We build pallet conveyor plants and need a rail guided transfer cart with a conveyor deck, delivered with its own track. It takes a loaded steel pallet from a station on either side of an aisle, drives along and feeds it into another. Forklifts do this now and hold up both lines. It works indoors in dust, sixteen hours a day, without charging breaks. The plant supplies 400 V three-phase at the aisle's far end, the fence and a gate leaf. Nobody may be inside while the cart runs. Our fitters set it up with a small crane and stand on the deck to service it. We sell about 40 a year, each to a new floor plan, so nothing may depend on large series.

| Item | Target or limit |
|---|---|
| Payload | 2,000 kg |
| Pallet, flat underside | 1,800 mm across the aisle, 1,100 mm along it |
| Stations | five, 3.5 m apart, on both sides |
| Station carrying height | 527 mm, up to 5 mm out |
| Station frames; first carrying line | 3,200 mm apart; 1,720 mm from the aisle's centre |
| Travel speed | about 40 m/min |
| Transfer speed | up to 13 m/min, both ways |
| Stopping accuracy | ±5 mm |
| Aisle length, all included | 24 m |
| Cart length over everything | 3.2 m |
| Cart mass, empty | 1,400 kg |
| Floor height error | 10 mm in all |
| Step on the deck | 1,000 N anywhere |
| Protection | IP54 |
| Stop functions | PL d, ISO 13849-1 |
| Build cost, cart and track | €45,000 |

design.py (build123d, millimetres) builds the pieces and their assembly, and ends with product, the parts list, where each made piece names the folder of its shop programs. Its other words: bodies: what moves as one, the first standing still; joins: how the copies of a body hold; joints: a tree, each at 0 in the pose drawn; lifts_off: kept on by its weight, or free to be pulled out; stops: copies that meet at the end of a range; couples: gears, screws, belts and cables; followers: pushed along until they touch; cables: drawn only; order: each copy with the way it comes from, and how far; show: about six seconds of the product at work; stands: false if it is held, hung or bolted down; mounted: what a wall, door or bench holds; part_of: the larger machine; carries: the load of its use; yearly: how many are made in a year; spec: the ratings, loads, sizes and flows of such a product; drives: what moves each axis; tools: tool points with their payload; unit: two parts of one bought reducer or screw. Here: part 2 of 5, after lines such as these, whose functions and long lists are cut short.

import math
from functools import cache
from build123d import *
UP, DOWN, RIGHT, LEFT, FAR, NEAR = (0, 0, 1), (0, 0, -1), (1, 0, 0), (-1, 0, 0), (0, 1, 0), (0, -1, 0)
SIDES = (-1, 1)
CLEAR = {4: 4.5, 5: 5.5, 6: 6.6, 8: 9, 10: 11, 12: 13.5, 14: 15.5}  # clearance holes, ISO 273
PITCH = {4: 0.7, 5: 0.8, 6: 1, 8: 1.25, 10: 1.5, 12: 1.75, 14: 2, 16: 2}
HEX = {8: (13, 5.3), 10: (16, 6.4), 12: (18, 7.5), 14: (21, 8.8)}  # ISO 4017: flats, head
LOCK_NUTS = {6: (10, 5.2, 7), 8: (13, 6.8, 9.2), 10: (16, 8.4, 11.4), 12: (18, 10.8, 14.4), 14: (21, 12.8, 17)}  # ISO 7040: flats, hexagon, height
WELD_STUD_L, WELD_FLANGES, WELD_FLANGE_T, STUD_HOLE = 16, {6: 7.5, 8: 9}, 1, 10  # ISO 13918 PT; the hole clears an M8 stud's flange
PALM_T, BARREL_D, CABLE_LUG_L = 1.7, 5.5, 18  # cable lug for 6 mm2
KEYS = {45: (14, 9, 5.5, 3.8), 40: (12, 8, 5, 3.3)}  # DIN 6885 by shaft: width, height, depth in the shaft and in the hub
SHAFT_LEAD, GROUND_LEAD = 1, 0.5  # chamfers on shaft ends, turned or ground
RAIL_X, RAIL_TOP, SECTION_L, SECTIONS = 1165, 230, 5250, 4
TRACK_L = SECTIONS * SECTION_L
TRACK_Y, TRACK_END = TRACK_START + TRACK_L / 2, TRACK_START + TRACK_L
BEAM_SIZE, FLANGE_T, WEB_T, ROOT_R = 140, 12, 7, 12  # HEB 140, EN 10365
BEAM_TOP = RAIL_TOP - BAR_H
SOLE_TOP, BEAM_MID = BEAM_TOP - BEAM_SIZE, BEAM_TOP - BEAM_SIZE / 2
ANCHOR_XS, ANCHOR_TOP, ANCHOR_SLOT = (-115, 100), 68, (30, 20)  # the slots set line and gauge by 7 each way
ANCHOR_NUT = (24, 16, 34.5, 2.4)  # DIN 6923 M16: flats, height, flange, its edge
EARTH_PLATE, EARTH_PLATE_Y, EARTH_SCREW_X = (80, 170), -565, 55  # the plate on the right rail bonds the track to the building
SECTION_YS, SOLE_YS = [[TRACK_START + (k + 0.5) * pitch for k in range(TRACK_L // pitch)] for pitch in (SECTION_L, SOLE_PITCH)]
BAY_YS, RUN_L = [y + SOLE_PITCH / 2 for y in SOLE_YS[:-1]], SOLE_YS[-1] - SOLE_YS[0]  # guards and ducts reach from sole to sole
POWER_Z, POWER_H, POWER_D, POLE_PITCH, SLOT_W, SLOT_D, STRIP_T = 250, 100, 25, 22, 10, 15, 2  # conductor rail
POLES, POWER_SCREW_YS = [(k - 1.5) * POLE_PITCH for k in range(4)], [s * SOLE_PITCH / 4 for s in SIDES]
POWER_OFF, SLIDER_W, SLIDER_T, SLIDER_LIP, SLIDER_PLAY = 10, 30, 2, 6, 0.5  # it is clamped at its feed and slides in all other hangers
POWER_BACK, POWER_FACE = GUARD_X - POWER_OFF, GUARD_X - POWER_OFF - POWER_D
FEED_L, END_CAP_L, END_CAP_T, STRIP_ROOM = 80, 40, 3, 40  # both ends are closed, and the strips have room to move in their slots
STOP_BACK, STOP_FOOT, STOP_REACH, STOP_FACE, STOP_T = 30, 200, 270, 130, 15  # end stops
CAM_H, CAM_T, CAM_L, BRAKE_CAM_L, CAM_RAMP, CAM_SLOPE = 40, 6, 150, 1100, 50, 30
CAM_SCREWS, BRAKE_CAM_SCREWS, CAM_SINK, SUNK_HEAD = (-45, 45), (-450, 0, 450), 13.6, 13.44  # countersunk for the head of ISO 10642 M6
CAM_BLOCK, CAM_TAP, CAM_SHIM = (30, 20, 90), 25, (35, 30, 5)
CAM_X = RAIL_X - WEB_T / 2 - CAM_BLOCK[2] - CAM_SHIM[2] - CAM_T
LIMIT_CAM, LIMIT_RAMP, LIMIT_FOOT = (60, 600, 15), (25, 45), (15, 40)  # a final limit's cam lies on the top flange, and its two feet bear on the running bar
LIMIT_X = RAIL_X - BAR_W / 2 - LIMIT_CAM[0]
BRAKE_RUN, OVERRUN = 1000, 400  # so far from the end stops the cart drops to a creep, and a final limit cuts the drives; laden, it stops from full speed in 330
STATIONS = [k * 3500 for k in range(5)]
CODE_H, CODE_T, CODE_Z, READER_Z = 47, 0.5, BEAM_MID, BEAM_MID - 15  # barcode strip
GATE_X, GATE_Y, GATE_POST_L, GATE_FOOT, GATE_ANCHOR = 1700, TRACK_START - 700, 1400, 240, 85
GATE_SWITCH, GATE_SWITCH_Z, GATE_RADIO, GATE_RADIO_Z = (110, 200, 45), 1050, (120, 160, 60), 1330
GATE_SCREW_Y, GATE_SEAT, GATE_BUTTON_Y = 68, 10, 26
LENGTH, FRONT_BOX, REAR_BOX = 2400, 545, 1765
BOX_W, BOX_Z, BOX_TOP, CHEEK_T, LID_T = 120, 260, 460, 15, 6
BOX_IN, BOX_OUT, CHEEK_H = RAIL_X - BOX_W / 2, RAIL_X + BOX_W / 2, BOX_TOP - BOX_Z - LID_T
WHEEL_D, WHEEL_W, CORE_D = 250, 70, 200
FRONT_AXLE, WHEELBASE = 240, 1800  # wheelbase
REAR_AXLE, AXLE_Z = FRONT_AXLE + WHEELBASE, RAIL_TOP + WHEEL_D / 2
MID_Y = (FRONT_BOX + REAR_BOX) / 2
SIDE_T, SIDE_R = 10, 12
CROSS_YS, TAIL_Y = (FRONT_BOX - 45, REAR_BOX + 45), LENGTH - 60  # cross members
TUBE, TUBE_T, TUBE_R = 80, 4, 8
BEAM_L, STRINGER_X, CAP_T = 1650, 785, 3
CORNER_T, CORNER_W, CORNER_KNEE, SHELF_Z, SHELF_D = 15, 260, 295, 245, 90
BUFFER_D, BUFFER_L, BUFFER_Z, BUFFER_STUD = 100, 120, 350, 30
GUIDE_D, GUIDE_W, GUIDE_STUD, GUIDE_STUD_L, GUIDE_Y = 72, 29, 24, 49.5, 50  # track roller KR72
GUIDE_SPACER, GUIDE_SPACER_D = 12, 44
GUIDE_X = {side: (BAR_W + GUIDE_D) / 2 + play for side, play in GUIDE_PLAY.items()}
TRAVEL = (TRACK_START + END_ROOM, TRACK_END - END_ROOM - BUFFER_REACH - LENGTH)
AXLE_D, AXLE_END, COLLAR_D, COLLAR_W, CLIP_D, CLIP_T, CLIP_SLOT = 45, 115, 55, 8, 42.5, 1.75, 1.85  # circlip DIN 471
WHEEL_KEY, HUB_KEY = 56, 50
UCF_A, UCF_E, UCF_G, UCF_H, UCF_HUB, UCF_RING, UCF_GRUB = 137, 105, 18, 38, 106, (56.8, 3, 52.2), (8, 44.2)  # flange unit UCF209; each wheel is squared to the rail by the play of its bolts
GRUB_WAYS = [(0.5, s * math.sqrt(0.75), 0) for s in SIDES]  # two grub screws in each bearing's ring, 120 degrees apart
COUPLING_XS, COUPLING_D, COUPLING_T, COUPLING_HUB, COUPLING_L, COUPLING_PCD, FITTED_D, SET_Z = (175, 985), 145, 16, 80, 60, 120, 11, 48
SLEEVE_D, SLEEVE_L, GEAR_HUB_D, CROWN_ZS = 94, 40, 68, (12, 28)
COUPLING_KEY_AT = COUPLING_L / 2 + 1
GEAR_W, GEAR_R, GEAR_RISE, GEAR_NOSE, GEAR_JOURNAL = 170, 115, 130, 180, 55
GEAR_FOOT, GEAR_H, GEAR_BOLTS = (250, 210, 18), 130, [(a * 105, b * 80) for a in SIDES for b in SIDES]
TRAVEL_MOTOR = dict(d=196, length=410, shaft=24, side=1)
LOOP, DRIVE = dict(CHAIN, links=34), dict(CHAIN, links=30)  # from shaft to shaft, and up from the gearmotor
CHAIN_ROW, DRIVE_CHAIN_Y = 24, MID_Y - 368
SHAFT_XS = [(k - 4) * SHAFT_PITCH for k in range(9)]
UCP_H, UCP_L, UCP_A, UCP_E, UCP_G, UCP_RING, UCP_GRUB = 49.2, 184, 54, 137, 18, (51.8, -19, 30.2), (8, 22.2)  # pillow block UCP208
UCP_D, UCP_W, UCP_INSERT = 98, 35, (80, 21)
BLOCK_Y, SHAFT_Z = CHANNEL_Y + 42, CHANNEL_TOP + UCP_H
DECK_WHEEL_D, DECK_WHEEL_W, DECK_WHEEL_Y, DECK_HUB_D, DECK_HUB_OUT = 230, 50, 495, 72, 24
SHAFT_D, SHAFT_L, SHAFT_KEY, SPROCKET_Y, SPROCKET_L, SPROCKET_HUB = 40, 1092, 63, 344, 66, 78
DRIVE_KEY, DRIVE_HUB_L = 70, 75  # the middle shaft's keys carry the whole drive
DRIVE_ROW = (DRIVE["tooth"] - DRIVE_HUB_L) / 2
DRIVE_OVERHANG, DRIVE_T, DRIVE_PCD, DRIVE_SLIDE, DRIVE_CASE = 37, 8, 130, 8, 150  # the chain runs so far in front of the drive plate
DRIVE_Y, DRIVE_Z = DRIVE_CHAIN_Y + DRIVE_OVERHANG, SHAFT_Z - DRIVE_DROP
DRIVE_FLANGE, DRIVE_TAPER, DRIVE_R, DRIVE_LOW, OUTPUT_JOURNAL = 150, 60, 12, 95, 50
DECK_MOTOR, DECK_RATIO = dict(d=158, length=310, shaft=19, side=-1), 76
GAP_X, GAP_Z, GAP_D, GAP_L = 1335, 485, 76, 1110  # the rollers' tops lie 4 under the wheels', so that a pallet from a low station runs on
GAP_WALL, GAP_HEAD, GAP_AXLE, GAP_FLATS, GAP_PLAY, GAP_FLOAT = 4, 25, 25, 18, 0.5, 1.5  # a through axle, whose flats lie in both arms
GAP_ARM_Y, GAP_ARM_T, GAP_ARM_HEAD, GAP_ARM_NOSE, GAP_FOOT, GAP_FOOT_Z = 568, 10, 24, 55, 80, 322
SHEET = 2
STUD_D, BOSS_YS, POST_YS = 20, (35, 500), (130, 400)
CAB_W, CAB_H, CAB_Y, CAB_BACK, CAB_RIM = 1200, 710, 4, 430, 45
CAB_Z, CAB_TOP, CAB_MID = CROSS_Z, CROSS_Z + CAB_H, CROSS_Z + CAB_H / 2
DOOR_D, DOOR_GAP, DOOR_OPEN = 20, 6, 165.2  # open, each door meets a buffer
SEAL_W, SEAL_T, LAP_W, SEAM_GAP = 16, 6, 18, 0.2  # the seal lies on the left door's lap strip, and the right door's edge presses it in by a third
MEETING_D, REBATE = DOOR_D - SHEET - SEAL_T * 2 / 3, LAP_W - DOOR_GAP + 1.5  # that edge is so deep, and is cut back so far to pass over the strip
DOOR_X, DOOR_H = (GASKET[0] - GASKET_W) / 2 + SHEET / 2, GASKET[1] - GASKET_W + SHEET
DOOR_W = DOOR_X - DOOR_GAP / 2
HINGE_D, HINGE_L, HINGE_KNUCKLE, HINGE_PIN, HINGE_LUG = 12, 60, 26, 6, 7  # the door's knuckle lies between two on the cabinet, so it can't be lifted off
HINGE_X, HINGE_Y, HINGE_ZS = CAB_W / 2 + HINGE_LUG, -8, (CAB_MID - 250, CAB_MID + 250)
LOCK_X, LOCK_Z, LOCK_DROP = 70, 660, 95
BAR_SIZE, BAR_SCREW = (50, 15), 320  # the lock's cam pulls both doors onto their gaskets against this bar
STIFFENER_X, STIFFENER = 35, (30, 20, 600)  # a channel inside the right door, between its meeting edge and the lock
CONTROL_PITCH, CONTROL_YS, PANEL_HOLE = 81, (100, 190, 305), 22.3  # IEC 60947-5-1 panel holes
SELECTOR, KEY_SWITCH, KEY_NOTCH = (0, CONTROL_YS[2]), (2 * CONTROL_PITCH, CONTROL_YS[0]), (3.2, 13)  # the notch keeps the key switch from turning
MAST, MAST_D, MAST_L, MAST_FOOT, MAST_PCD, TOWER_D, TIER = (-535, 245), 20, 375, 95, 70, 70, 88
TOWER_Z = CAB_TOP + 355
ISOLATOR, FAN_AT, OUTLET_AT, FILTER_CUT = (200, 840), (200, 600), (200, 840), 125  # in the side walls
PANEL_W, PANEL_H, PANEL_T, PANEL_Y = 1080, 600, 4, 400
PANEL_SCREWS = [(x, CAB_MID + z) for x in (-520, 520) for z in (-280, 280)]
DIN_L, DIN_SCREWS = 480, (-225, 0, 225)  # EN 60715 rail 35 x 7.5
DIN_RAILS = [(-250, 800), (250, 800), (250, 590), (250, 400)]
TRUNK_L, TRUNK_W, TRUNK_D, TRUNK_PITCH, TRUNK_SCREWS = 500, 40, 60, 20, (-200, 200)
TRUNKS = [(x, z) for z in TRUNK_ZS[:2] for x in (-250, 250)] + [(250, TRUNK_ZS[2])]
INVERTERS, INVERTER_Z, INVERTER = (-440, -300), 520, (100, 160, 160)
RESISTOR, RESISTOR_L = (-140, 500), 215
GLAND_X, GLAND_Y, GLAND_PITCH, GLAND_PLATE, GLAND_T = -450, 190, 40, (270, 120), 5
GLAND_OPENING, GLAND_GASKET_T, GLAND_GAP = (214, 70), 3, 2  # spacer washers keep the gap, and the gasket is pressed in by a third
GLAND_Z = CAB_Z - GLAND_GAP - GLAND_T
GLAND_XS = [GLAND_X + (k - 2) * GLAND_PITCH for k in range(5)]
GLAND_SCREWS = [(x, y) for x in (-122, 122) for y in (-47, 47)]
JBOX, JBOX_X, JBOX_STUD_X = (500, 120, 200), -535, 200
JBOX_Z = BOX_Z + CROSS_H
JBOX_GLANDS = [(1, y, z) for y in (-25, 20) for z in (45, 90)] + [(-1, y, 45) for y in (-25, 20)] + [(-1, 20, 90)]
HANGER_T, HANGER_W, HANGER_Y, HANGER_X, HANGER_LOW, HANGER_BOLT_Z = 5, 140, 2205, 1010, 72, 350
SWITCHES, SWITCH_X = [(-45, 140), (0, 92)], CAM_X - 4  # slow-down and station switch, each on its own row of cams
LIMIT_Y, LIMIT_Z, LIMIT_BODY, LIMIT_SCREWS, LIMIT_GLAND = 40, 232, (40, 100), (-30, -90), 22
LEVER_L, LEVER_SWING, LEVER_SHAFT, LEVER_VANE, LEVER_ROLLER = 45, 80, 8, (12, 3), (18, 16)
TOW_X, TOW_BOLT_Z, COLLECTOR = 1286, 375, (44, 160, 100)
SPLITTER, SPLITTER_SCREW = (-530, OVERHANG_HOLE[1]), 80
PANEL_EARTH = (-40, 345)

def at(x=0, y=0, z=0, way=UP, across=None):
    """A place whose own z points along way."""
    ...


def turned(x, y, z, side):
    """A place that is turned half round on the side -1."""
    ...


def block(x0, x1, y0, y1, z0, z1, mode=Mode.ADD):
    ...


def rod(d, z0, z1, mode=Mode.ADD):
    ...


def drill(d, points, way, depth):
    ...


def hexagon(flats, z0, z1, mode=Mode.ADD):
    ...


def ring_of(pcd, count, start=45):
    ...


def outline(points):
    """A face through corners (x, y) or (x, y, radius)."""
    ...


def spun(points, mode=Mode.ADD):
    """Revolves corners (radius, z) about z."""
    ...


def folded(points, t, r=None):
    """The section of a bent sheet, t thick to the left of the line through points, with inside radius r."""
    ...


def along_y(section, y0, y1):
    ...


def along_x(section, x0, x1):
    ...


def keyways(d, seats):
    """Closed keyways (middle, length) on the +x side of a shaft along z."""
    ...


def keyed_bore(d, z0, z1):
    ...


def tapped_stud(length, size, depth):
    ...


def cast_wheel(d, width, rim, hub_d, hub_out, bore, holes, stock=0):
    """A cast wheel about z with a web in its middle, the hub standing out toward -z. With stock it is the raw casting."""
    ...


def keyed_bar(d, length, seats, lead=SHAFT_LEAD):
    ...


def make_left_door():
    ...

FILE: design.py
def make_right_door():
    with BuildPart() as door:
        add(make_left_door())
        block(-DOOR_W / 2, REBATE - DOOR_W / 2, -DOOR_H / 2, DOOR_H / 2, -DOOR_D, -MEETING_D, Mode.SUBTRACT)
        x = LOCK_X - (DOOR_GAP + DOOR_W) / 2
        drill(PANEL_HOLE, [(x, LOCK_Z - CAB_MID, 0)], DOWN, SHEET)
        drill(CLEAR[5], [(x, LOCK_Z - CAB_MID - LOCK_DROP, 0)], DOWN, SHEET)
    return door.part


def make_door_stiffener():
    """Spot welded by its web, it carries the lock's pull to the door's top and foot."""
    wide, deep, length = STIFFENER
    with BuildPart() as stiffener:
        along_y(folded([(-wide / 2, deep), (-wide / 2, 0), (wide / 2, 0), (wide / 2, deep)], SHEET), -length / 2, length / 2)
    return stiffener.part


def make_lap_strip():
    """It lies flush with the left door's edges, so its ends bridge the gap between the doors on the gasket."""
    with BuildPart() as strip:
        with BuildSketch():
            Rectangle(LAP_W, DOOR_H)
        extrude(amount=SHEET)
    return strip.part


def make_panel_spacer():
    return tapped_stud(CAB_BACK - SHEET - PANEL_Y - PANEL_T, 8, 30)


DIN_POINTS = [(x + k, z) for x, z in DIN_RAILS for k in DIN_SCREWS]
TRUNK_POINTS = [(x + k, z) for x, z in TRUNKS for k in TRUNK_SCREWS]
INVERTER_POINTS = [(x + a * 35, INVERTER_Z + b * (INVERTER[1] / 2 + 8)) for x in INVERTERS for a in SIDES for b in SIDES]
RESISTOR_POINTS = [(RESISTOR[0], RESISTOR[1] + s * (RESISTOR_L / 2 - 8)) for s in SIDES]


def make_back_plate():
    with BuildPart() as plate:
        with BuildSketch():
            RectangleRounded(PANEL_W, PANEL_H, 8)
            with Locations(*[(x, z - CAB_MID) for x, z in PANEL_SCREWS]):
                Circle(CLEAR[8] / 2, mode=Mode.SUBTRACT)
            with Locations(*[(x, z - CAB_MID) for x, z in (*DIN_POINTS, *TRUNK_POINTS, *INVERTER_POINTS, *RESISTOR_POINTS)]):
                Circle(4 / 2, mode=Mode.SUBTRACT)
            with Locations((PANEL_EARTH[0], PANEL_EARTH[1] - CAB_MID)):
                Circle(6 / 2, mode=Mode.SUBTRACT)
        extrude(amount=PANEL_T)
    return plate.part


def make_gland_plate():
    with BuildPart() as plate:
        with BuildSketch():
            RectangleRounded(*GLAND_PLATE, 6)
            with GridLocations(GLAND_PITCH, 1, len(GLAND_XS), 1):
                Circle(20.2 / 2, mode=Mode.SUBTRACT)
            with Locations(*GLAND_SCREWS):
                Circle(5 / 2, mode=Mode.SUBTRACT)
        extrude(amount=GLAND_T)
    return plate.part


def make_gland_gasket():
    with BuildPart() as gasket:
        with BuildSketch():
            RectangleRounded(*GLAND_PLATE, 6)
            RectangleRounded(*GLAND_OPENING, 8, mode=Mode.SUBTRACT)
            with Locations(*GLAND_SCREWS):  # round the spacer washers
                Circle(10.5 / 2, mode=Mode.SUBTRACT)
        extrude(amount=GLAND_GASKET_T)
    return gasket.part


# ---------------------------------------------------------------- bought: fasteners

@cache
def make_hex_bolt(d, length, flange=0):
    flats, head = HEX[d]
    with BuildPart() as bolt:
        hexagon(flats, 0, head + 2 * bool(flange))
        if flange:
            rod(flange, 0, 2)
        spun([(0, 0), (d / 2, 0), (d / 2, 0.6 - length), (d / 2 - 0.6, -length), (0, -length)])
    return bolt.part


@cache
def make_nut(d, flats, height):
    with BuildPart() as nut:
        hexagon(flats, 0, height)
        rod(d, 0, height, Mode.SUBTRACT)
    return nut.part


@cache
def make_lock_nut(d):
    flats, body, height = LOCK_NUTS[d]
    with BuildPart() as nut:
        hexagon(flats, 0, body)
        spun([(0, body), (0.47 * flats, body), (0.4 * flats, height), (0, height)])  # the collar with its nylon ring
        rod(d, 0, height, Mode.SUBTRACT)
    return nut.part


def make_anchor():
    with BuildPart() as anchor:  # drawn down to the concrete's face
        spun([(0, 0), (16 / 2, 0), (16 / 2, ANCHOR_TOP - 1), (16 / 2 - 1, ANCHOR_TOP), (0, ANCHOR_TOP)])
    return anchor.part


@cache
def make_anchor_nut():
    flats, height, flange, edge = ANCHOR_NUT
    with BuildPart() as nut:
        hexagon(flats, 0, height)
        rod(flange, 0, edge)
        rod(16, 0, height, Mode.SUBTRACT)
    return nut.part


def make_fitted_bolt():
    with BuildPart() as bolt:
        add(make_hex_bolt(10, 50))
        rod(FITTED_D, 0, 1 - 2 * COUPLING_T)
    return bolt.part


@cache
def make_weld_stud(d):
    lead = 0.6 * PITCH[d]
    with BuildPart() as stud:
        rod(WELD_FLANGES[d], 0, WELD_FLANGE_T)
        rod(d - 0.66 * PITCH[d], WELD_FLANGE_T, 2)  # where the rolled thread runs out
        spun([(0, 2), (d / 2, 2), (d / 2, WELD_STUD_L - lead), (d / 2 - lead, WELD_STUD_L), (0, WELD_STUD_L)])
    return stud.part


def make_cable_lug():
    with BuildPart() as lug:
        rod(10, 0, PALM_T)
        block(0, 9, -5, 5, 0, PALM_T)
        with Locations(at(8, 0, BARREL_D / 2, RIGHT)):
            rod(BARREL_D, 0, CABLE_LUG_L - 8)
            rod(3.8, 2, CABLE_LUG_L - 8, Mode.SUBTRACT)
        rod(6.4, 0, PALM_T, Mode.SUBTRACT)
    return lug.part


@cache
def make_button_screw(d, length):
    head, high, socket = {4: (7.6, 2.2, 2.5), 5: (9.5, 2.75, 3), 6: (10.5, 3.3, 4), 8: (14, 4.4, 5)}[d]
    with BuildPart() as screw:
        spun([(0, high), (0.4 * d, high), (0.42 * head, 0.55 * high), (head / 2, 0.15 * high), (head / 2, 0), (d / 2, 0), (d / 2, -length), (0, -length)])
        hexagon(socket, 0.3 * high, high, Mode.SUBTRACT)
    return screw.part


def make_countersunk_screw(d=6, length=25):
    with BuildPart() as screw:
        spun([(0, 0), (SUNK_HEAD / 2, 0), (d / 2, (d - SUNK_HEAD) / 2), (d / 2, -length), (0, -length)])
        hexagon(4, -2.5, 0, Mode.SUBTRACT)
    return screw.part


def make_cam_shim():
    wide, high, thick = CAM_SHIM
    with BuildPart() as shim:  # a pack of leaves that hang on the screw, drawn as one
        with BuildSketch():
            RectangleRounded(wide, high, 3)
            with Locations((0, -high / 2)):
                SlotCenterToCenter(high, 9, rotation=90, mode=Mode.SUBTRACT)
        extrude(amount=thick)
    return shim.part


def make_set_screw(d=8, length=12):
    with BuildPart() as screw:
        spun([(0, 0), (d / 2, 0), (d / 2, 0.6 - length), (d / 2 - 0.6, -length), (0, -length)])
        hexagon(d / 2, -0.4 * length, 0, Mode.SUBTRACT)
    return screw.part


def make_key(d, length):
    with BuildPart() as key:
        with BuildSketch():
            SlotOverall(length, KEYS[d][0])
        extrude(amount=KEYS[d][1])
    return key.part


def make_circlip():
    with BuildPart() as clip:
        rod(CLIP_D + 8, 0, CLIP_T)
        block(-8, 8, -28, -CLIP_D / 2 + 2, 0, CLIP_T)
        rod(CLIP_D, 0, CLIP_T, Mode.SUBTRACT)
        block(-2.8, 2.8, -30, 0, 0, CLIP_T, Mode.SUBTRACT)
        drill(2.5, [(s * 5.4, -25, 0) for s in SIDES], UP, CLIP_T)
    return clip.part


# ---------------------------------------------------------------- bought: bearings, wheels, chains

def make_flange_unit():
    with BuildPart() as unit:
        with BuildSketch():
            RectangleRounded(UCF_A, UCF_A, 16)
        extrude(amount=UCF_G)
        spun([(0, UCF_G), (UCF_HUB / 2, UCF_G), (UCF_HUB / 2 - 3, UCF_H, 3), (0, UCF_H)])
        with Locations(at(UCF_HUB / 2 - 4, 0, 28, RIGHT)):  # grease nipple
            rod(7, 0, 12)
        spun([(0, 0), (45, 0), (45, 11), (UCF_RING[0] / 2 + 0.05, 11), (UCF_RING[0] / 2 + 0.05, 33), (42.5, 33), (42.5, UCF_H), (0, UCF_H)], Mode.SUBTRACT)
        drill(16, [(a * UCF_E / 2, b * UCF_E / 2, 0) for a in SIDES for b in SIDES], UP, UCF_G)
    return unit.part


def make_ring(bore, outside, z0, z1):
    with BuildPart() as ring:
        rod(outside, z0, z1)
        rod(bore, z0, z1, Mode.SUBTRACT)
    return ring.part


def make_inner_ring(bore, ring, grub):
    with BuildPart() as inner:
        add(make_ring(bore, *ring))
        for way in GRUB_WAYS:
            drill(grub[0], [(0, 0, grub[1])], way, ring[0])
    return inner.part


def make_pillow_block():
    """About its shaft, which lies along z; the foot is toward -x."""
    with BuildPart() as unit:
        block(-UCP_H, UCP_G - UCP_H, -UCP_L / 2, UCP_L / 2, -UCP_A / 2, UCP_A / 2)
        rod(UCP_D, -UCP_W / 2, UCP_W / 2)
        block(-UCP_H, 0, -UCP_D / 2, UCP_D / 2, -UCP_W / 2, UCP_W / 2)
        with Locations(at(33, 33, 0, (1, 1, 0))):  # grease nipple
            rod(7, 0, 12)
        rod(UCP_RING[0] + 0.1, -UCP_A / 2, UCP_A / 2, Mode.SUBTRACT)
        for side in SIDES:
            rod(UCP_INSERT[0], side * UCP_INSERT[1] / 2, side * UCP_W / 2, Mode.SUBTRACT)
        with BuildSketch(Plane.YZ.offset(-UCP_H)):
            with GridLocations(UCP_E, 1, 2, 1):
                SlotOverall(21, 17)
        extrude(amount=UCP_G, mode=Mode.SUBTRACT)
    return unit.part


def make_wheel_core():
    return cast_wheel(d=CORE_D, width=WHEEL_W, rim=14, hub_d=82, hub_out=0, bore=AXLE_D, holes=6)


def make_tyre():
    half = WHEEL_W / 2
    with BuildPart() as tyre:
        spun([(CORE_D / 2, -half), (CORE_D / 2 + 6, -half), (WHEEL_D / 2, 3 - half, 3), (WHEEL_D / 2, half - 3, 3), (CORE_D / 2 + 6, half), (CORE_D / 2, half)])
    return tyre.part


def make_guide_stud():
    with BuildPart() as stud:
        spun([(0, GUIDE_STUD_L), (GUIDE_STUD / 2, GUIDE_STUD_L), (GUIDE_STUD / 2, 0), (22, 0), (22, -3), (19, -3), (19, 2 - GUIDE_W), (22, 2 - GUIDE_W), (22, -GUIDE_W - 1), (0, -GUIDE_W - 1)])
        hexagon(14, -GUIDE_W - 1, 6 - GUIDE_W, Mode.SUBTRACT)
    return stud.part


def make_guide_roller():
    with BuildPart() as roller:
        spun([(22.2, -0.8), (GUIDE_D / 2, -0.8, 1), (GUIDE_D / 2, -GUIDE_W - 0.8, 1), (22.2, -GUIDE_W - 0.8), (22.2, 2.1 - GUIDE_W), (19.05, 2.1 - GUIDE_W), (19.05, -3.1), (22.2, -3.1)])
    return roller.part


def make_rigid_half():
    """A coupling's halves meet on z = 0."""
    r, hub = COUPLING_D / 2, COUPLING_HUB / 2
    with BuildPart() as half:
        spun([(0, 0), (r, 0), (r, COUPLING_T), (hub, COUPLING_T, 3), (hub, COUPLING_L), (0, COUPLING_L)])
        keyed_bore(AXLE_D, 0, COUPLING_L)
        drill(FITTED_D, [(x, y, 0) for x, y in ring_of(COUPLING_PCD, 4)], UP, COUPLING_T)
        drill(8, [(hub, 0, SET_Z)], LEFT, hub - AXLE_D / 2)
    return half.part


def make_coupling_sleeve():
    r, body, teeth, seal = COUPLING_D / 2, SLEEVE_D / 2, COUPLING_HUB / 2, GEAR_HUB_D / 2 + 0.05
    with BuildPart() as sleeve:
        spun([(teeth, 0), (r, 0), (r, COUPLING_T), (body, COUPLING_T, 2), (body, SLEEVE_L, 3), (seal, SLEEVE_L), (seal, SLEEVE_L - 6), (teeth, SLEEVE_L - 6)])
        drill(FITTED_D, [(x, y, 0) for x, y in ring_of(COUPLING_PCD, 4)], UP, COUPLING_T)
    return sleeve.part


def make_gear_hub():
    with BuildPart() as hub:
        rod(GEAR_HUB_D, 1, COUPLING_L)
        rod(COUPLING_HUB, *CROWN_ZS)  # its crowned teeth lie in the sleeve's, and are drawn plain
        keyed_bore(AXLE_D, 0, COUPLING_L)
        drill(8, [(GEAR_HUB_D / 2, 0, SET_Z)], LEFT, (GEAR_HUB_D - AXLE_D) / 2)
    return hub.part


def make_gap_roller():
    with BuildPart() as roller:  # a tube with a bearing head in each end
        rod(GAP_D, -GAP_L / 2, GAP_L / 2)
        fillet(roller.edges().filter_by(GeomType.CIRCLE), 3)
        rod(GAP_D - 2 * GAP_WALL, GAP_HEAD - GAP_L / 2, GAP_L / 2 - GAP_HEAD, Mode.SUBTRACT)
        rod(GAP_AXLE + 0.1, -GAP_L / 2, GAP_L / 2, Mode.SUBTRACT)
    return roller.part


def make_gap_axle():
    end, shoulder = GAP_ARM_Y + GAP_ARM_T, GAP_ARM_Y - (GAP_ARM_T + GAP_FLOAT) / 2
    with BuildPart() as shaft:
        rod(GAP_AXLE, -end, end)
        chamfer(shaft.edges().filter_by(GeomType.CIRCLE), SHAFT_LEAD)
        for side in SIDES:
            rod(GAP_AXLE + 10, side * (GAP_L / 2 + 0.1), side * (GAP_L / 2 + 3))  # the bearings' seals and rings
            with GridLocations(1, GAP_AXLE + GAP_FLATS, 1, 2):
                block(-GAP_AXLE, GAP_AXLE, -GAP_AXLE / 2, GAP_AXLE / 2, *sorted((side * shoulder, side * end)), Mode.SUBTRACT)
    return shaft.part


def make_buffer():
    with BuildPart() as buffer:
        spun([(0, BUFFER_L), (BUFFER_D / 2 - 3, BUFFER_L, 20), (BUFFER_D / 2, 0), (6, 0), (6, -BUFFER_STUD), (0, -BUFFER_STUD)])
    return buffer.part


def pitch_radius(chain):
    return chain["pitch"] / 2 / math.sin(math.pi / chain["teeth"])


def make_sprocket(chain, bore, hub, z0, z1, rows):
    """A tooth gap, the keyway and the set screw on z = 0 point along +x."""
    seat, r = 0.505 * chain["roller"] + 0.05, pitch_radius(chain)
    with BuildPart() as sprocket:
        rod(hub, z0, z1)
        for z in rows:
            with BuildSketch(Plane.XY.offset(z - chain["tooth"] / 2)):
                Circle(r + chain["roller"] / 3)
                with PolarLocations(r, chain["teeth"]):
                    Circle(seat, mode=Mode.SUBTRACT)
                    Polygon((-0.45 * seat, -0.88 * seat), (seat, -1.6 * seat), (seat, 1.6 * seat), (-0.45 * seat, 0.88 * seat), align=None, mode=Mode.SUBTRACT)
            extrude(amount=chain["tooth"])
        keyed_bore(bore, z0, z1)
        drill(8, [(hub / 2, 0, 0)], LEFT, (hub - bore) / 2)
    return sprocket.part


def make_double_sprocket():
    return make_sprocket(LOOP, SHAFT_D, SPROCKET_HUB, -SPROCKET_L / 2, SPROCKET_L / 2, (-CHAIN_ROW, CHAIN_ROW))


def make_middle_sprocket():
    return make_sprocket(LOOP, SHAFT_D, SPROCKET_HUB, SPROCKET_L / 2 - DRIVE_HUB_L, SPROCKET_L / 2, (-CHAIN_ROW, CHAIN_ROW))


def make_drive_sprocket():
    return make_sprocket(DRIVE, SHAFT_D, SPROCKET_HUB, -DRIVE_HUB_L / 2, DRIVE_HUB_L / 2, [DRIVE_ROW])


def make_chain(size, start):
    """A closed chain round two sprockets, at the origin and on +x; its first pin lies start pitches along the upper run."""
    links, teeth, pitch, high, r = size["links"], size["teeth"], size["pitch"], size["high"], pitch_radius(size)
    run, half, (inner_t, outer_t) = (links - teeth) / 2, size["width"] / 2, size["plates"]
    span = run * pitch

    def pin(s):
        s %= links
        way, s = (1, s) if s < links / 2 else (-1, s - links / 2)
        turn = max(s - run, 0) * 2 * math.pi / teeth
        return Vector(span / 2 + way * (min(s, run) * pitch - span / 2 + r * math.sin(turn)), way * r * math.cos(turn))

    pins = [pin(start + k) for k in range(links)]
    outer = [Location((p + q) / 2, (0, 0, math.degrees(math.atan2(q.Y - p.Y, q.X - p.X)))) for p, q in zip(pins[::2], pins[1::2])]
    with BuildPart() as chain:
        for side in SIDES:
            with BuildSketch(Plane.XY.offset(side * half)):
                with Locations((span / 2, 0)):
                    SlotCenterToCenter(span, 2 * r + high - 2)
                    SlotCenterToCenter(span, 2 * r - high + 2, mode=Mode.SUBTRACT)
            extrude(amount=side * inner_t)
            with BuildSketch(Plane.XY.offset(side * (half + inner_t))):
                with Locations(*outer):
                    SlotCenterToCenter(pitch, high - 1)
            extrude(amount=side * outer_t)
        with Locations(*pins):
            Cylinder(size["roller"] / 2, 2 * half)
    return chain.part


# ---------------------------------------------------------------- bought: gearmotors
# A motor's flange lies on z = 0 and its fan at +z; +x is up.

def make_stator(d, length, shaft, side):
    body = 0.6 * length
    with BuildPart() as stator:
        with BuildSketch(Plane.XY.offset(24)):
            with PolarLocations(0.45 * d, 28):
                Rectangle(0.1 * d - 0.2, 3)
        extrude(amount=body - 36)
        rod(0.86 * d, 0, body)
        rod(0.98 * d, 0, 14)
        rod(0.96 * d, body - 12, body)
        near, far = sorted((side * 0.38 * d, side * 0.94 * d))
        block(-0.28 * d, 0.28 * d, near, far, 40, 40 + 0.56 * d)  # terminal box
        rod(0.76 * d, 16, 50, Mode.SUBTRACT)  # room for the winding's heads
        rod(0.76 * d, body - 50, body - 16, Mode.SUBTRACT)
        rod(0.45 * d + 1, 16, body - 16, Mode.SUBTRACT)
        rod(shaft + 0.1, 0, body, Mode.SUBTRACT)
    return stator.part


def make_rotor(d, length, shaft, side, pinion, nose):
    body = 0.6 * length
    with BuildPart() as rotor:
        rod(shaft, -nose, length - 14)
        rod(pinion, -nose, 25 - nose)
        rod(shaft + 8, 16.1, body - 16.1)
        rod(0.45 * d, 50, body - 50)
        rod(0.5 * d, body + 0.3, body + 8)  # brake disc
        with Locations((0, 0, body + 0.2 * length)):  # fan
            Cylinder(shaft, 22)
            with PolarLocations(0.24 * d, 7):
                Box(0.36 * d, 3, 22)
    return rotor.part


def make_brake(d, length, shaft, side):
    body = 0.6 * length
    with BuildPart() as brake:
        rod(0.66 * d, body, body + 0.12 * length)
        with Locations(at(0.3 * d, 0, body + 0.09 * length, RIGHT)):  # hand release
            rod(10, 0, 0.2 * d + 70 * (side > 0))
        rod(0.5 * d + 2, body, body + 8.3, Mode.SUBTRACT)
        rod(shaft + 4, body, length, Mode.SUBTRACT)
    return brake.part


def make_cowl(d, length, shaft, side):
    body = 0.6 * length
    with BuildPart() as cowl:
        spun([(0.48 * d, body - 12), (d / 2, body - 12), (d / 2, length, 16), (0, length), (0, length - 2), (0.48 * d, length - 2, 12)])
        drill(12, [(d / 2, 0, body + 0.09 * length)], LEFT, 8)
        if side > 0:  # for the encoder's lead
            drill(10, [(0, -d / 2, length - 30)], FAR, 8)
        with BuildSketch(Plane.XY.offset(length)):  # air grille
            with PolarLocations(0.29 * d, 18):
                SlotOverall(0.2 * d, 7)
        extrude(amount=-2, mode=Mode.SUBTRACT)
    return cowl.part


def make_encoder():
    length = TRAVEL_MOTOR["length"]
    with BuildPart() as encoder:
        rod(58, length - 45, length - 2)
        rod(TRAVEL_MOTOR["shaft"] + 0.1, length - 45, length - 13, Mode.SUBTRACT)
    return encoder.part


def make_travel_gearcase():
    """About the output shaft, which lies along x; the motor bolts on at +y."""
    half = GEAR_W / 2
    with BuildPart() as case:
        with BuildSketch(Plane.YZ):
            RectangleRounded(2 * GEAR_R, 2 * GEAR_R, 40)
        extrude(amount=half, both=True)
        with BuildSketch(Plane.XZ.offset(-GEAR_R)):
            Circle(GEAR_R + 1)
            with Locations((0, GEAR_RISE)):
                Circle(90)
        extrude(amount=GEAR_R - GEAR_NOSE)
        with BuildSketch(Plane.XY.offset(-GEAR_H)):
            RectangleRounded(*GEAR_FOOT[:2], 10)
        extrude(amount=GEAR_FOOT[2])
        with Locations(at(way=RIGHT)):
            rod(2 * GEAR_R - 16, 22 - half, half - 22, Mode.SUBTRACT)
            rod(GEAR_JOURNAL + 0.1, -half, half, Mode.SUBTRACT)
        drill(2 * GEAR_R - 12, [(0, GEAR_R + 10, 0)], FAR, GEAR_NOSE - GEAR_R - 20)
        drill(150, [(0, GEAR_R + 10, GEAR_RISE)], FAR, GEAR_NOSE - GEAR_R - 20)
        drill(TRAVEL_MOTOR["shaft"] + 0.1, [(0, GEAR_NOSE, GEAR_RISE)], NEAR, 12)
        drill(25.1, [(0, GEAR_NOSE - 3, 0)], NEAR, GEAR_NOSE / 2)
        drill(CLEAR[12], [(x, y, -GEAR_H) for x, y in GEAR_BOLTS], UP, GEAR_FOOT[2])
    return case.part

def make_travel_output():
    shoulder = COUPLING_XS[0] - COUPLING_L
    with BuildPart() as shaft:
        add(keyed_bar(AXLE_D, 2 * (COUPLING_XS[0] - 1), [(s * (COUPLING_XS[0] - COUPLING_KEY_AT), HUB_KEY) for s in SIDES]))
        rod(GEAR_JOURNAL, -shoulder, shoulder)
        rod(80, 22.1 - GEAR_W / 2, GEAR_W / 2 - 22.1)
        spun([(0, -45), (100, -45), (100, -17), (70, -17), (64, -30), (0, -30)])  # bevel wheel
    return shaft.part


def make_layshaft():
    with BuildPart() as shaft:
        rod(25, 70, GEAR_NOSE - 3.1)
        rod(32, 70, 100)  # bevel pinion
        rod(2 * (GEAR_RISE - 24) - 1, GEAR_R + 20, GEAR_R + 42)  # helical wheel
    return shaft.part


def make_deck_gearcase():
    """Its output flange lies on z = 0, the motor bolts on at +z."""
    with BuildPart() as case:
        rod(160, 0, 22)
        with BuildSketch(Plane.XY.offset(22)):
            RectangleRounded(150, 150, 35)
        extrude(amount=DRIVE_CASE - 22)
        rod(120, 30, DRIVE_CASE - 14, Mode.SUBTRACT)
        rod(OUTPUT_JOURNAL + 0.1, 0, 30, Mode.SUBTRACT)
        rod(DECK_MOTOR["shaft"] + 0.1, 30, DRIVE_CASE, Mode.SUBTRACT)
        drill(10, [(x, y, 0) for x, y in ring_of(DRIVE_PCD, 4)], UP, 20)
    return case.part


def make_deck_output():
    seat = DRIVE_CHAIN_Y + DRIVE_ROW - DRIVE_Y - DRIVE_T
    with BuildPart() as shaft:
        rod(SHAFT_D, seat - DRIVE_HUB_L / 2 - 2, 0)
        rod(OUTPUT_JOURNAL, seat + DRIVE_HUB_L / 2, 31)
        rod(112, 30.1, 60)  # last wheel
        rod(56, 60, DRIVE_CASE - 40)
        rod(26.5, DRIVE_CASE - 60.5, DRIVE_CASE - 40, Mode.SUBTRACT)  # round the motor's pinion
        keyways(SHAFT_D, [(seat, DRIVE_KEY)])
    return shaft.part


# ---------------------------------------------------------------- bought: supply and sensors

def make_conductor_rail():
    with BuildPart() as rail:  # it comes in lengths with joint clamps and is drawn in one
        block(-POWER_D, 0, -RUN_L / 2, RUN_L / 2, -POWER_H / 2, POWER_H / 2)
        for z in POLES:
            block(-POWER_D, SLOT_D + STRIP_T - POWER_D, -RUN_L / 2, RUN_L / 2 - FEED_L, z - SLOT_W / 2, z + SLOT_W / 2, Mode.SUBTRACT)
    return rail.part


def make_conductor_strip():
    with BuildPart() as strip:
        block(0, STRIP_T, STRIP_ROOM - RUN_L / 2, RUN_L / 2 - FEED_L, -SLOT_W / 2, SLOT_W / 2)
    return strip.part


def make_end_cap():
    with BuildPart() as cap:
        block(-POWER_D - END_CAP_T, END_CAP_T, -END_CAP_T, END_CAP_L, -POWER_H / 2 - END_CAP_T, POWER_H / 2 + END_CAP_T)
        block(-POWER_D, 0, 0, END_CAP_L, -POWER_H / 2, POWER_H / 2, Mode.SUBTRACT)
    return cap.part


def make_conductor_hanger(play):
    """About the rail's back. The rail lies on its lower arm, and the screw ends in its boss."""
    rear, front, low, high, half = play, -POWER_D - play, -POWER_H / 2, POWER_H / 2 + 2 * play, SLIDER_W / 2
    with BuildPart() as hanger:
        block(front - SLIDER_T, rear + SLIDER_T, -half, half, low - SLIDER_T, high + SLIDER_T)
        block(front, rear, -half, half, low, high, Mode.SUBTRACT)
        block(front - SLIDER_T, front, -half, half, low + SLIDER_LIP, high - SLIDER_LIP, Mode.SUBTRACT)
        with Locations(at(way=RIGHT)):
            rod(16, rear, POWER_OFF)
            rod(6, rear, POWER_OFF, Mode.SUBTRACT)
    return hanger.part


def make_collector():
    (deep, long, high), face = COLLECTOR, POWER_FACE - TOW_X
    with BuildPart() as collector:
        block(0, deep, -long / 2, long / 2, -high / 2, high / 2)
        with Locations(*[(0, s * long / 4, z) for s in SIDES for z in POLES]):  # two carbon shoes for each pole and for earth, each on its own sprung arm
            block(deep, face - 4, -8, 8, -6, 6)
            block(face - 4, face + SLOT_D, -30, 30, -3, 3)
        drill(8, [(0, s * 45, 0) for s in SIDES], RIGHT, 24)
    return collector.part


def make_sensor():
    """An M18 barrel with its M12 plug; it looks along +z from z = 0."""
    with BuildPart() as sensor:
        spun([(0, 0), (9, 0), (9, -60), (6, -60), (6, -66), (7.5, -66), (7.5, -85), (0, -85)])
    return sensor.part


def make_limit_switch():
    """About its lever's shaft, which hangs from the head; its back is toward -x, its gland toward -y."""
    (size, long), (reach, thick) = LIMIT_BODY, LEVER_VANE
    with BuildPart() as switch:
        block(-size / 2, size / 2, -long, size / 2, -size / 2, size / 2)
        rod(20, -size / 2 - 5, 0)
        with Locations(at(0, -long, 0, NEAR)):  # gland
            rod(20, 0, LIMIT_GLAND)
        rod(LEVER_SHAFT + 0.1, -size, 0, Mode.SUBTRACT)
        with BuildSketch(Plane.XY.offset(-6.1)):  # the room in which the shaft's vane swings from stop to stop
            with PolarLocations(reach / 2 + 1, 9, -LEVER_SWING, LEVER_SWING, endpoint=True):
                Rectangle(reach + 2, thick)
        extrude(amount=6.2, mode=Mode.SUBTRACT)
        drill(5, [(-size / 2, y, 0) for y in LIMIT_SCREWS], RIGHT, 10)
    return switch.part


def make_limit_lever():
    (reach, thick), (roller, wide), arm = LEVER_VANE, LEVER_ROLLER, -LIMIT_BODY[0] / 2 - 11
    with BuildPart() as lever:  # with its roller; it gives the other way too, but no cam turns it so
        rod(LEVER_SHAFT, arm, -0.1)
        block(0, reach, -thick / 2, thick / 2, -6, -0.1)
        with BuildSketch(Plane.XY.offset(arm)):
            with Locations((LEVER_L / 2, 0)):
                SlotCenterToCenter(LEVER_L, 14)
        extrude(amount=5)
        with Locations((LEVER_L, 0, arm)):
            rod(6, -2, 0)
            rod(roller, -2 - wide, -2)
    return lever.part


def gate_case(wide, high, deep):
    """A unit with its back on z = 0 and two sunk screws."""
    with BuildSketch() as back_face:
        RectangleRounded(wide, high, 8)
    extrude(back_face.sketch, deep)
    drill(CLEAR[6], [(0, s * GATE_SCREW_Y, 0) for s in SIDES], UP, deep)
    drill(13, [(0, s * GATE_SCREW_Y, GATE_SEAT) for s in SIDES], UP, deep)


def make_gate_switch():
    wide, high, deep = GATE_SWITCH
    with BuildPart() as switch:
        gate_case(wide, high, deep)
        block(-wide / 2, 30 - wide / 2, -20, 20, 12, 28, Mode.SUBTRACT)  # takes the bolt of the plant's gate
        drill(26, [(0, s * GATE_BUTTON_Y, deep) for s in SIDES], DOWN, 2)
    return switch.part


def make_gate_radio():
    wide, high, deep = GATE_RADIO
    with BuildPart() as radio:
        gate_case(wide, high, deep)
        with Locations(at(wide / 4, high / 2, deep / 2, FAR)):  # antenna
            spun([(0, 0), (8, 0), (8, 14), (5.5, 16), (5.5, 110, 4), (0, 110)])
    return radio.part


def make_code_reader():
    with BuildPart() as reader:
        block(0, 42, -48, 48, -15, 45)
        block(40, 42, -30, 30, 3, 27, Mode.SUBTRACT)  # window
        drill(5, [(0, s * 35, 0) for s in SIDES], RIGHT, 14)
    return reader.part


def make_code_strip():
    with BuildPart() as strip:
        block(0, CODE_T, -TRACK_L / 2, TRACK_L / 2, -CODE_H / 2, CODE_H / 2)
    return strip.part


def make_splitter():
    with BuildPart() as splitter:
        block(-SPLITTER_SCREW - 10, SPLITTER_SCREW + 10, -15, 15, 0, 4)
        block(8 - SPLITTER_SCREW, SPLITTER_SCREW - 8, -15, 15, 0, 20)
        with GridLocations(20, 1, 7, 1):
            rod(14, 20, 40)
        drill(CLEAR[5], [(s * SPLITTER_SCREW, 0, 0) for s in SIDES], UP, 4)
    return splitter.part


def make_gland():
    with BuildPart() as gland:
        hexagon(25, 0, 6)
        spun([(0, -11), (10, -11), (10, 0), (10.5, 6), (10.5, 10), (12.5, 10), (12.5, 27, 6), (0, 27)])
        rod(13, -11, 27, Mode.SUBTRACT)
    return gland.part


def make_grommet():
    with BuildPart() as grommet:
        spun([(8, 2), (15, 2), (15, 0), (12.5, 0), (12.5, -SIDE_T), (15, -SIDE_T), (15, -SIDE_T - 2), (8, -SIDE_T - 2)])
    return grommet.part


JBOX_SCREWS = [(a * (JBOX[0] / 2 - 12), JBOX[2] / 2 + b * (JBOX[2] / 2 - 12)) for a in SIDES for b in SIDES]


def make_terminal_box():
    long, deep, high = JBOX
    with BuildPart() as box:
        block(-long / 2, long / 2, -deep / 2, deep / 2, 0, high)
        block(1.5 - long / 2, long / 2 - 1.5, 1.5 - deep / 2, deep / 2 - 8, 1.5, high - 1.5, Mode.SUBTRACT)
        block(22 - long / 2, long / 2 - 22, 0, deep / 2, 22, high - 22, Mode.SUBTRACT)
        block(-120, 120, 1.5 - deep / 2, 30, 120, 160)  # its row of terminals
        drill(5, [(x, deep / 2, z) for x, z in JBOX_SCREWS], NEAR, 8)
        drill(STUD_HOLE, [(s * JBOX_STUD_X, 0, 0) for s in SIDES], UP, 1.5)
        for side, y, z in JBOX_GLANDS:
            drill(20.2, [(side * long / 2, y, z)], (-side, 0, 0), 1.5)
    return box.part


def make_terminal_box_lid():
    with BuildPart() as lid:
        block(-JBOX[0] / 2, JBOX[0] / 2, 0, 2, 0, JBOX[2])
        drill(CLEAR[5], [(x, 0, z) for x, z in JBOX_SCREWS], FAR, 2)
    return lid.part


# ---------------------------------------------------------------- bought: cabinet fittings

def make_frame_leaf():
    with BuildPart() as leaf:
        rod(HINGE_D, -HINGE_L / 2, HINGE_L / 2)
        block(-HINGE_LUG, 4 - HINGE_LUG, 2, 32, -HINGE_L / 2, HINGE_L / 2)
        block(-HINGE_D, HINGE_D, -HINGE_D, 7.5, -HINGE_KNUCKLE / 2 - 0.1, HINGE_KNUCKLE / 2 + 0.1, Mode.SUBTRACT)
        rod(HINGE_PIN, -HINGE_L / 2, HINGE_L / 2, Mode.SUBTRACT)
    return leaf.part


def make_door_leaf():
    with BuildPart() as leaf:
        rod(HINGE_D, -HINGE_KNUCKLE / 2, HINGE_KNUCKLE / 2)
        block(DOOR_X - HINGE_X, 0, -5, 3, -HINGE_KNUCKLE / 2, HINGE_KNUCKLE / 2)
        rod(HINGE_PIN + 0.1, -HINGE_L / 2, HINGE_L / 2, Mode.SUBTRACT)
    return leaf.part


def make_hinge_pin():
    r, end = HINGE_PIN / 2, HINGE_L / 2
    with BuildPart() as pin:
        spun([(0, -end), (r - 0.5, -end), (r, 0.5 - end), (r, end), (r + 2, end), (r + 2, end + 2, 1), (0, end + 2)])
    return pin.part


def make_lock_body():
    with BuildPart() as body:
        extrude(outline([(-17, 18, 8), (-17, -LOCK_DROP - 18, 8), (17, -LOCK_DROP - 18, 8), (17, 18, 8)]), 8)
        rod(22, -18, 0)
        rod(12.1, -18, 8, Mode.SUBTRACT)
        drill(5, [(0, -LOCK_DROP, 0)], UP, 7)
    return body.part


LOCK_GRIP = DOOR_D + CAB_Y + SHEET + BAR_SIZE[1]


def make_lock_cam():
    with BuildPart() as cam:
        extrude(Plane.XY.offset(-LOCK_GRIP - 4) * outline([(10, 10, 8), (8 - LOCK_X, 10, 8), (8 - LOCK_X, -10, 8), (10, -10, 8)]), 4)
        block(-4, 4, -4, 4, -LOCK_GRIP - 4, 0, Mode.SUBTRACT)
        for side in SIDES:  # ramps that draw the door onto its gasket
            extrude(Plane.YZ.offset(-LOCK_X) * outline([(side * 2, -LOCK_GRIP), (side * 10, -LOCK_GRIP), (side * 10, -LOCK_GRIP - 3)]), LOCK_X / 2, RIGHT, mode=Mode.SUBTRACT)
        extrude(Plane.XZ * outline([(18 - LOCK_X, -LOCK_GRIP), (8 - LOCK_X, -LOCK_GRIP), (8 - LOCK_X, -LOCK_GRIP - 3.2)]), 10, both=True, mode=Mode.SUBTRACT)
    return cam.part


def make_lock_handle():
    with BuildPart() as handle:
        extrude(Plane.XY.offset(8.1) * outline([(-10, 12, 6), (-8, -LOCK_DROP, 6), (8, -LOCK_DROP, 6), (10, 12, 6)]), 10)
        rod(12, -LOCK_GRIP, 9)
        rod(16, -LOCK_GRIP, -18.1)
        block(-4, 4, -4, 4, -LOCK_GRIP - 4, 0)
    return handle.part


def make_bezel():
    with BuildPart() as bezel:
        spun([(11.5, 11), (15, 11, 1.5), (15, 0), (11, 0), (11, -16), (0, -16), (0, 4), (13, 4), (13, 6), (11.5, 6)])
        block(-5, 5, -1, 1, 4, 7)  # keys the head
    return bezel.part


def make_key_bezel():
    with BuildPart() as bezel:
        add(make_bezel())
        block(0.1 - KEY_NOTCH[0] / 2, KEY_NOTCH[0] / 2 - 0.1, 0, KEY_NOTCH[1] - 0.2, -SHEET, 0)
    return bezel.part


def make_contact_block(double=False):
    with BuildPart() as contacts:
        rod(30, -18, 0)
        block(-15, 15, -20, 20, -50, -18)
        rod(22, -15, 0, Mode.SUBTRACT)
        if double:  # two blocks side by side
            block(-0.5, 0.5, -20, 20, -50, -20, Mode.SUBTRACT)
    return contacts.part


def make_cap(kind):
    with BuildPart() as cap:
        if kind == "stop":
            spun([(0, 0), (11.5, 0), (11.5, 18), (20, 18), (20, 35, 8), (0, 36)])
        else:
            spun([(0, 0), (11.5, 0), (11.5, 13 if kind == "lamp" else 9, 5 if kind == "lamp" else 1), (0, 13 if kind == "lamp" else 9)])
        rod(26, 0, 2)  # shut in under the bezel's lip
        block(-5, 5, -1, 1, 0, 3, Mode.SUBTRACT)
        if kind == "selector":
            block(-3.5, 3.5, -11, 11, 9, 22)
        if kind == "key":
            block(-4, 4, -1, 1, 9, 12)
            along_y(outline([(-11, 11, 3), (11, 11, 3), (11, 28, 7), (-11, 28, 7)]), -2.5, 2.5)
    return cap.part


def make_isolator_knob():
    with BuildPart() as knob:
        block(-32, 32, -32, 32, 0, 5)
        rod(46, 5, 14)
        block(-26, 26, -6, 6, 14, 32)
        rod(22, -16, 0)
    return knob.part


def make_isolator_body():
    with BuildPart() as body:
        block(-35, 35, -28, 28, -70, 0)
        rod(22, -15, 0, Mode.SUBTRACT)
    return body.part


def make_filter(fan):
    half = FILTER_CUT / 2
    with BuildPart() as unit:
        block(-74, 74, -74, 74, 0, 8)
        block(-half, half, -half, half, -24 - 40 * fan, 0)
        for side in SIDES:  # catches
            with Locations((side * half, 0, -SHEET - 2)):
                Box(1.2, 30, 4)
        rod(114, -70, 2, Mode.SUBTRACT)
        with GridLocations(13, 1, 9, 1):  # louvres
            block(-3.5, 3.5, -58, 58, 2, 8, Mode.SUBTRACT)
        if fan:
            rod(46, -62, -30)
            with PolarLocations(40, 5):
                block(-20, 20, -8, 8, -48, -45)
    return unit.part


def make_pole_foot():
    with BuildPart() as foot:
        spun([(6, -5), (7.9, -5), (7.9, 0), (MAST_FOOT / 2, 0), (MAST_FOOT / 2, 14, 4), (17, 15, 4), (15, 30), (MAST_D / 2, 30), (MAST_D / 2, 5), (6, 5)])
        drill(5, [(x, y, 0) for x, y in ring_of(MAST_PCD, 4)], UP, 12)
    return foot.part


def make_tower_base():
    socket = CAB_TOP + 5 + MAST_L - TOWER_Z
    with BuildPart() as base:
        spun([(MAST_D / 2, 0), (15, 0), (TOWER_D / 2, 28, 10), (TOWER_D / 2, TIER), (0, TIER), (0, 60), (7, 60), (7, socket), (MAST_D / 2, socket)])
    return base.part


def make_tier(height=TIER):
    with BuildPart() as tier:
        spun([(0, 0), (TOWER_D / 2 - 1, 0), (TOWER_D / 2, 3), (TOWER_D / 2, height - 3), (TOWER_D / 2 - 1, height), (0, height)])
    return tier.part


def make_antenna():
    with BuildPart() as antenna:
        rod(16, 0, 10)
        rod(12, -12, 0)
        with Locations(Location((0, 0, 9), (0, 62, 0))):
            Sphere(6.5)
            rod(11, 0, 34)
    return antenna.part


def make_din_rail():
    with BuildPart() as rail:
        along_x(outline([(-17.5, 6.5), (-13.5, 6.5), (-13.5, 0), (13.5, 0), (13.5, 6.5), (17.5, 6.5), (17.5, 7.5), (12.5, 7.5), (12.5, 1), (-12.5, 1), (-12.5, 7.5), (-17.5, 7.5)]), -DIN_L / 2, DIN_L / 2)
        drill(CLEAR[4], [(x, 0, 0) for x in DIN_SCREWS], UP, 1)
    return rail.part


def make_trunking():
    half = TRUNK_W / 2
    with BuildPart() as trunk:
        block(-TRUNK_L / 2, TRUNK_L / 2, -half, half, 0, TRUNK_D)
        block(-TRUNK_L / 2, TRUNK_L / 2, 1.5 - half, half - 1.5, 2, TRUNK_D, Mode.SUBTRACT)
        with GridLocations(TRUNK_PITCH, 1, TRUNK_L // TRUNK_PITCH, 1):
            block(-5, 5, -half, half, 10, TRUNK_D - 4, Mode.SUBTRACT)
        with GridLocations(1, TRUNK_W, 1, 2):  # the lid's barbs catch here
            block(-TRUNK_L / 2, TRUNK_L / 2, -0.5, 0.5, TRUNK_D - 4, TRUNK_D - 2, Mode.SUBTRACT)
        drill(CLEAR[4], [(x, 0, 0) for x in TRUNK_SCREWS], UP, 2)
    return trunk.part


def make_trunking_lid():
    half = TRUNK_W / 2
    with BuildPart() as lid:
        leg = [(half + 1.2, 1.5), (half + 1.2, -6), (half, -6), (half, -4), (half - 0.5, -2), (half, -2), (half, 0)]
        along_x(outline(leg + [(-y, z) for y, z in leg[::-1]]), -TRUNK_L / 2, TRUNK_L / 2)
    return lid.part


def make_module(width, height, depth, nose, poles, toggle=False):
    """A unit that clips on the mounting rail: a row of terminal screws above and below its nose."""
    half, shoulder = height / 2, depth - 18
    with BuildPart() as module:
        side = [(16.9, 3), (half, 3), (half, shoulder), (nose / 2, shoulder), (nose / 2, depth)]
        hook = [(17.5, 7.5), (17.5, 6.5), (16.9, 6.5)]
        along_x(outline(hook + side + [(-y, z) for y, z in (hook + side)[::-1]]), -width / 2, width / 2)
        with GridLocations(width / poles, half + nose / 2, poles, 2):
            rod(min(7, width / poles - 2), shoulder - 4, shoulder, Mode.SUBTRACT)
        if toggle:
            block(2 - width / 2, width / 2 - 2, 0, 7, depth, depth + 9)
        else:
            block(3 - width / 2, width / 2 - 3, 2, nose / 2 - 4, depth - 1, depth, Mode.SUBTRACT)  # status window
    return module.part


def make_inverter():
    wide, high, deep = INVERTER
    with BuildPart() as inverter:
        block(-wide / 2, wide / 2, -high / 2 - 16, high / 2 + 16, 0, 3)
        block(-wide / 2, wide / 2, -high / 2, high / 2, 0, deep)
        with GridLocations(12, 1, 7, 1):  # heat sink
            block(-4, 4, -high / 2, high / 2, 3, 22, Mode.SUBTRACT)
        block(-32, 32, -10, 70, deep, deep + 8)  # keypad
        block(-25, 25, 40, 63, deep + 7, deep + 8, Mode.SUBTRACT)
        with Locations((0, 13, 0)):
            rod(22, deep, deep + 16)
        drill(CLEAR[4], [(x - INVERTERS[0], z - INVERTER_Z, 0) for x, z in INVERTER_POINTS[:4]], UP, 3)
    return inverter.part


def make_resistor():
    with BuildPart() as resistor:
        block(-30, 30, -RESISTOR_L / 2, RESISTOR_L / 2, 0, 2)
        block(-30, 30, 18 - RESISTOR_L / 2, RESISTOR_L / 2 - 18, 0, 32)
        with GridLocations(10, 1, 5, 1):
            block(-2, 2, -RESISTOR_L / 2, RESISTOR_L / 2, 28, 32, Mode.SUBTRACT)
        drill(CLEAR[4], [(0, z - RESISTOR[1], 0) for _, z in RESISTOR_POINTS], UP, 2)
    return resistor.part


# Units on the mounting rails: the rail, the x of each copy, and width, height, depth, nose, poles, toggle.
MODULES = {
    "Main breaker": (0, [-450], (54, 86, 74, 45, 3, True)),
    "Contactor": (0, [-370, -310], (45, 86, 92, 40, 3)),
    "Motor breaker": (0, [-230, -170], (45, 90, 82, 45, 3, True)),
    "Power supply": (0, [-70], (63, 124, 116, 90, 4)),
    "PLC": (1, [90], (110, 100, 78, 62, 14)),
    "IO module": (1, [190, 270], (70, 100, 78, 62, 9)),
    "SSI module": (1, [330], (35, 100, 78, 62, 4)),
    "Safety relay": (1, [390], (45, 100, 112, 56, 8)),
    "Wireless client": (1, [450], (45, 110, 92, 80, 2)),
    "Control breaker": (2, [70], (36, 86, 74, 45, 2, True)),
    "Brake relay": (2, [150, 210], (27, 86, 74, 40, 3)),
    "Safety radio": (2, [450], (45, 100, 112, 56, 8)),
    "Power terminals": (3, [70], (66, 56, 62, 16, 8)),
    "Signal terminals": (3, [290], (250, 56, 62, 16, 40)),
}


# ---------------------------------------------------------------- places

TRACK_ENDS = [(s * RAIL_X, TRACK_Y + e * (TRACK_L / 2 - STOP_BACK), e) for s in SIDES for e in SIDES]
RAILS = [(s * RAIL_X, y) for s in SIDES for y in SECTION_YS]
ANCHORS = [(s * (RAIL_X + x), y) for s in SIDES for y in SOLE_YS for x in ANCHOR_XS] + [(GATE_X + a * GATE_ANCHOR, GATE_Y + b * GATE_ANCHOR) for a in SIDES for b in SIDES]
SPLICES = [at(s * (RAIL_X + WEB_T / 2), y + SECTION_L / 2, BEAM_MID, (s, 0, 0), FAR) for s in SIDES for y in SECTION_YS[:-1]]
BRAKE_CAMS, STATION_CAMS = [[at(CAM_X, HANGER_Y + y + travel, z, RIGHT, FAR) for travel in row] for (y, z), row in zip(SWITCHES, (
    [end - e * (BRAKE_RUN - BRAKE_CAM_L / 2) for end, e in zip(TRAVEL, SIDES)], STATIONS))]
CAM_SEATS = [cam * at(x) for cams, screws in ((STATION_CAMS, CAM_SCREWS), (BRAKE_CAMS, BRAKE_CAM_SCREWS)) for cam in cams for x in screws]
LIMIT_CAMS = [turned(e * LIMIT_X, HANGER_Y + end + e * (LIMIT_Y - OVERRUN - LIMIT_RAMP[1] + LIMIT_CAM[1] / 2), BEAM_TOP, e) for end, e in zip(TRAVEL, SIDES)]
LIMIT_SWITCHES = [turned(s * (HANGER_X + HANGER_T + LIMIT_BODY[0] / 2), HANGER_Y + s * LIMIT_Y, LIMIT_Z, s) for s in SIDES]
GATE_FACE = at(GATE_X, GATE_Y - TUBE / 2, 0, NEAR, RIGHT)
EARTH_SEAT = at(RAIL_X + BEAM_SIZE / 2, EARTH_PLATE_Y, BEAM_TOP - FLANGE_T)
POWER_HANGERS = [at(POWER_BACK, bay + y, POWER_Z) for bay in BAY_YS for y in POWER_SCREW_YS]
OUTER_CHEEKS, INNER_CHEEKS = (-BOX_OUT, BOX_OUT - CHEEK_T), (-BOX_IN - CHEEK_T, BOX_IN)
CORNER_ENDS = [(s, e) for e in SIDES for s in SIDES]
CORNERS = [turned(s * RAIL_X, LENGTH * (e > 0), 0, e) for s, e in CORNER_ENDS]
GUIDES = [c * at(s * GUIDE_X[side], CORNER_T + GUIDE_Y, SHELF_Z - GUIDE_SPACER) for c, (side, _) in zip(CORNERS, CORNER_ENDS) for s in SIDES]
WHEELS = [at(s * RAIL_X, y, AXLE_Z, (s, 0, 0)) for y in (FRONT_AXLE, REAR_AXLE) for s in SIDES]
UNITS = [w * at(0, 0, k * BOX_W / 2, (0, 0, k)) for w in WHEELS for k in (1, -1)]
# The couplings at the wheels, then those at the gearbox
RIGID_HALVES, GEAR_HALVES = [[at(s * x, REAR_AXLE, AXLE_Z, (s * out * k, 0, 0)) for x, out in zip(COUPLING_XS[::-1], (1, -1)) for s in SIDES] for k in (1, -1)]
HUBS = RIGID_HALVES + GEAR_HALVES
GEARCASE = at(0, REAR_AXLE, AXLE_Z)
TRAVEL_FLANGE = at(0, REAR_AXLE + GEAR_NOSE, AXLE_Z + GEAR_RISE, FAR)
SHAFT_UPS = [DOWN if k % 2 else UP for k in range(9)]  # neighbours stand half a tooth apart
SHAFTS = [at(x, MID_Y, SHAFT_Z, FAR, up) for x, up in zip(SHAFT_XS, SHAFT_UPS)]
DECK_WHEELS = [p * at(0, 0, e * DECK_WHEEL_Y, (0, 0, -e)) for p in SHAFTS for e in SIDES]
BLOCKS = [at(x, MID_Y + e * BLOCK_Y, SHAFT_Z, (0, -e, 0)) for x in SHAFT_XS for e in SIDES]
BLOCK_BOLTS = [(x + s * UCP_E / 2, MID_Y + e * BLOCK_Y) for x in SHAFT_XS for e in SIDES for s in SIDES]
DECK_BOLTS = [(s * STRINGER_X, MID_Y + e * BLOCK_Y) for s in SIDES for e in SIDES]
DECK_CASE = at(0, DRIVE_Y + DRIVE_T, DRIVE_Z, FAR)
DECK_FLANGE = DECK_CASE * at(0, 0, DRIVE_CASE)
DRIVE_SPROCKETS = [at(0, DRIVE_CHAIN_Y - e * DRIVE_ROW, z, (0, e, 0), (0, 0, e)) for z, e in ((SHAFT_Z, 1), (DRIVE_Z, -1))]
SIDE_SHAFTS = SHAFTS[:4] + SHAFTS[5:]
GAP_FEET = [at(s * BOX_OUT, MID_Y + e * GAP_ARM_Y, GAP_FOOT_Z, (s, 0, 0), (0, s, 0)) for s in SIDES for e in SIDES]
GAP_ROLLERS = [at(s * GAP_X, MID_Y, GAP_Z, FAR) for s in SIDES]
COVER_SCREWS = [(s * x, y) for s in SIDES for x, ys in ((RAIL_X, BOSS_YS), (STRINGER_X, POST_YS)) for y in ys]
HINGES = [at(s * HINGE_X, HINGE_Y, z, (0, 0, s), (s, 0, 0)) for s in SIDES for z in HINGE_ZS]
LOCK = at(LOCK_X, -DOOR_D, LOCK_Z, NEAR, RIGHT)
TERMINAL_BOX = at(JBOX_X, TAIL_Y, JBOX_Z)
BOX_GLANDS = [TERMINAL_BOX * at(s * JBOX[0] / 2, y, z, (s, 0, 0)) for s, y, z in JBOX_GLANDS]
FLOOR_GLANDS = [at(x, GLAND_Y, GLAND_Z, DOWN) for x in GLAND_XS]
